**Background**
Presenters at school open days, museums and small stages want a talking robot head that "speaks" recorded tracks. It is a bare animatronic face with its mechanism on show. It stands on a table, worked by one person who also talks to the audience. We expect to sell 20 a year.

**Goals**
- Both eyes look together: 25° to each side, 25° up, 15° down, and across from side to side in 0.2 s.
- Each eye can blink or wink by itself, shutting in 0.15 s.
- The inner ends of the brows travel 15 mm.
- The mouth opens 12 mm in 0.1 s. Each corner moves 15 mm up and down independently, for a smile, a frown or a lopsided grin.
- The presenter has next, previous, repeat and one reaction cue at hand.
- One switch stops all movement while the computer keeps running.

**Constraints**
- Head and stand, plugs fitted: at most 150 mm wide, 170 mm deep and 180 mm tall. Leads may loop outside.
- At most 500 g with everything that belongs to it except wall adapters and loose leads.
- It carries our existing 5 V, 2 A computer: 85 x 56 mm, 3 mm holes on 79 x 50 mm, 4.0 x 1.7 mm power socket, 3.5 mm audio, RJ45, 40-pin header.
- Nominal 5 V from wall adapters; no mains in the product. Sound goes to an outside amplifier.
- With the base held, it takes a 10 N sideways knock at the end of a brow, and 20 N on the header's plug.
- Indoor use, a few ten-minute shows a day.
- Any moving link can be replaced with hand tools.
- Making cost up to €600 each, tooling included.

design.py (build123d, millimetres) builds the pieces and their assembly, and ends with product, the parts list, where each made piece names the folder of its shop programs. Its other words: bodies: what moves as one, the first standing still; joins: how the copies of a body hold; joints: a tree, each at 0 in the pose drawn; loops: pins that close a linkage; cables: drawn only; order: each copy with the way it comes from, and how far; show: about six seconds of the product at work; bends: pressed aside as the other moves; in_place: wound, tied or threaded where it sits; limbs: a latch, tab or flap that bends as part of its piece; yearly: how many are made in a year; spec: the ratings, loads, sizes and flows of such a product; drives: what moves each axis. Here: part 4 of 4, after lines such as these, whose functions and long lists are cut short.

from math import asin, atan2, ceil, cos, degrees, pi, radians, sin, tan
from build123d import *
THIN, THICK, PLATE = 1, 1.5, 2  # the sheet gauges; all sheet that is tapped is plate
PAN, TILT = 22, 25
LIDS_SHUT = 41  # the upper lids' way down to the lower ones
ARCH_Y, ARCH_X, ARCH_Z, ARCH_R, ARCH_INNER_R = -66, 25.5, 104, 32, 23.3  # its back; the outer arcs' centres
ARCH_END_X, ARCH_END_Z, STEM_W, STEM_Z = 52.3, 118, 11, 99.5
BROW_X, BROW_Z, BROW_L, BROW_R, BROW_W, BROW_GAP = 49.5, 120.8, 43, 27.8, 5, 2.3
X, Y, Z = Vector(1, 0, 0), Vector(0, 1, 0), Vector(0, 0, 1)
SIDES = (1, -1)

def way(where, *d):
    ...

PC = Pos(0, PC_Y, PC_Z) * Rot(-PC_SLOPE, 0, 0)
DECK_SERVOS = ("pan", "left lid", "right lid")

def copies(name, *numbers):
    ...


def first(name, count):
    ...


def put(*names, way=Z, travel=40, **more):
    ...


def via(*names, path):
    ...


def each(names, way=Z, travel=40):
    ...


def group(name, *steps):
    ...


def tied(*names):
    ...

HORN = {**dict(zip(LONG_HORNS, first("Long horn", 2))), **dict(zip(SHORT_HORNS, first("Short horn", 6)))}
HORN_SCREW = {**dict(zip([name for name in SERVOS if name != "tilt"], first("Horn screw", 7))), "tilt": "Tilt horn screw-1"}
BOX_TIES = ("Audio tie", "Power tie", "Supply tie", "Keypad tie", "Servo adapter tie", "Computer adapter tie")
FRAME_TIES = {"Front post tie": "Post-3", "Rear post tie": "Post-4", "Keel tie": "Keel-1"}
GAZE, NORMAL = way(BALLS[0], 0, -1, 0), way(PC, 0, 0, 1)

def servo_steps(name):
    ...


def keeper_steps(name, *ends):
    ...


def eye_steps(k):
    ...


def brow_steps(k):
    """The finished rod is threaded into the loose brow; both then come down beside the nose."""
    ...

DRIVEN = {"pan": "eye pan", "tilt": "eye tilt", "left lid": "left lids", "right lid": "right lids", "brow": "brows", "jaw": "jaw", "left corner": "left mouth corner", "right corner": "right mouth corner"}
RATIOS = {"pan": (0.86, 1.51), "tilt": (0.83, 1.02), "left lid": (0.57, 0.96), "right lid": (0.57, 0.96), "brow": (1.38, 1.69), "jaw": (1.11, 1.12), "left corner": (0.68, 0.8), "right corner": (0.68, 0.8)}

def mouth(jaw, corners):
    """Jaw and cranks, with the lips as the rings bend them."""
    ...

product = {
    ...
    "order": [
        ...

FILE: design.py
        *[step for name, s in zip(("Left corner link", "Right corner link"), SIDES) for step in (via(f"{name}-1", path=[X * 5 * s, Z * 30]), *keeper_steps(name, 0, 1))],
        group("deck", put("Deck-1"), put(*first("Board post", 2)), put(*first("Post screw", 2), way=-Z)),
        put("@deck"), put(*first("Deck screw", 4)),
        put(*first("Pan spacer", 2)),
        *[step for name in DECK_SERVOS for step in servo_steps(name)],
        put("Tilt bail-1"), put(HORN_SCREW["tilt"], "Bail screw-1", way=X), put("Horn nut-1", way=-X, travel=3), put("Bail bush-1", way=-X), put("Bail pivot screw-1", way=-X),
        *eye_steps(0), *eye_steps(1),
        put("Tie bar-1"), *keeper_steps("Tie bar", 0, 1),
        group("pan horn and link", put(HORN["pan"]), put("Pan link-1"), *keeper_steps("Pan link", 0)),
        put("@pan horn and link"), put(HORN_SCREW["pan"]), *keeper_steps("Pan link", 1),
        group("arch", put("Arch-1"), put(*first("Board tab", 2), way=Y), put(*first("Tab screw", 4), way=Y)),
        via("@arch", path=[Y * -2.2, Z * 50]), put("Nose spacer-1"), put("Nose screw-1", way=-Y), put("Arch screw-1", way=-Y),
        put(*first("Brow bush", 2), way=-Y), *brow_steps(0), *brow_steps(1), put(*first("Brow screw", 2), way=-Y), put("Shoulder screw-1", way=-X),
        put(*first("Driver spacer", 4), way=-Z, travel=5), via("Driver board-1", "Driver terminal-1", "Driver parts-1", path=[Z * -2, Y * -2, X * 80]),
        put(*copies("Driver nut", 1, 2), way=X), put(*copies("Driver nut", 3, 4), way=-X), put(*first("Driver screw", 4), way=-Z, travel=14),
        *each((*first("Servo plug", 8), "Bus plug-1"), -Z, 10),
        put("Neck-1", way=-Z), *tied(*first("Lacing", 12)), put("Neck flange-1", way=-Z), put("Base-1", way=-Z), put(*first("Base screw", 3), way=-Z),
        put(*first("Board spacer", 4), way=NORMAL), put("Computer board-1", "Computer plastics-1", "Computer metalwork-1", way=NORMAL),
        put("Board nut-1", way=X), put("Board nut-2", way=-X), put(*first("Front board screw", 2), *first("Rear board screw", 2), way=NORMAL),
        put("Power plug-1", "Audio plug-1", way=X), put("Network plug-1", way=way(PC, 0, 1, 0)), put("Header plug-1", way=NORMAL),
        *tied(*[f"{tie}-1" for tie in FRAME_TIES]),
        group("keypad", put("Keypad-1"), *[put(f"Key-{n}", f"Key button-{n}", way=X) for n in (1, 2, 3, 4)]),
        group("supply", put("Supply box-1"),
              via("Audio socket-1", path=[Y * -5, Z * -20]), put("Panel nut-1", way=Y),
              put("Kill switch-1", "Switch rocker-1"), put("Fuse-1", way=-Z),
              *tied(*[f"{tie}-1" for tie in BOX_TIES]),
              put(*first("Keypad spacer", 2), way=X), put("@keypad", way=X), put(*first("Keypad screw", 2), way=X),
              put("Tray-1", way=-Z), put(*first("Tray screw", 2), way=-Z), put(*first("Box foot", 4), way=-Z)),
        put("@supply", way=Y), put("Network plug-2"),
    ],
    "show": [
        {"move": {"eye pan": -PAN, "eye tilt": -TILT, "brows": 12}, "seconds": 0.7},
        {"move": {"left lids": LIDS_SHUT, "right lids": LIDS_SHUT}, "seconds": 0.3},
        {"move": {"left lids": 0, "right lids": 0, **mouth(18, 0)}, "seconds": 0.4},
        {"move": {**mouth(3, 0), "eye pan": -25 - PAN, "eye tilt": -15 - TILT, "brows": 0}, "seconds": 0.7},
        {"move": {**mouth(20, -10), "brows": 23, "left lids": -6, "right lids": -6, "eye tilt": -10}, "seconds": 0.6},
        {"move": {**mouth(0, -30), "brows": 15, "left lids": 20, "right lids": 20, "eye tilt": -TILT}, "seconds": 0.7},
        {"move": {**mouth(12, 34), "eye pan": -PAN, "left lids": 0, "right lids": 0}, "seconds": 0.8},
        {"move": {"left lids": LIDS_SHUT, **mouth(4, 34)}, "seconds": 0.5},
        {"move": {**{name: 0 for name in DRIVEN.values()}, **mouth(0, 0)}, "seconds": 1},
    ],
    "spec": {
        "grams": 424,
        "volts": 5,
        "loads": [
            *[{"joint": DRIVEN[name], "newton_metres": round(0.05 * most, 3)} for name, (_, most) in RATIOS.items()],  # each servo's steady torque
            {"on": "Arch-1", "newtons": 10, "way": list(X), "at": [-ARCH_END_X, ARCH_Y - PLATE / 2, BROW_Z]},  # a knock
            {"on": "Header plug-1", "newtons": 20, "way": list(-NORMAL)},  # plugging in its ten contacts
        ],
    },
}
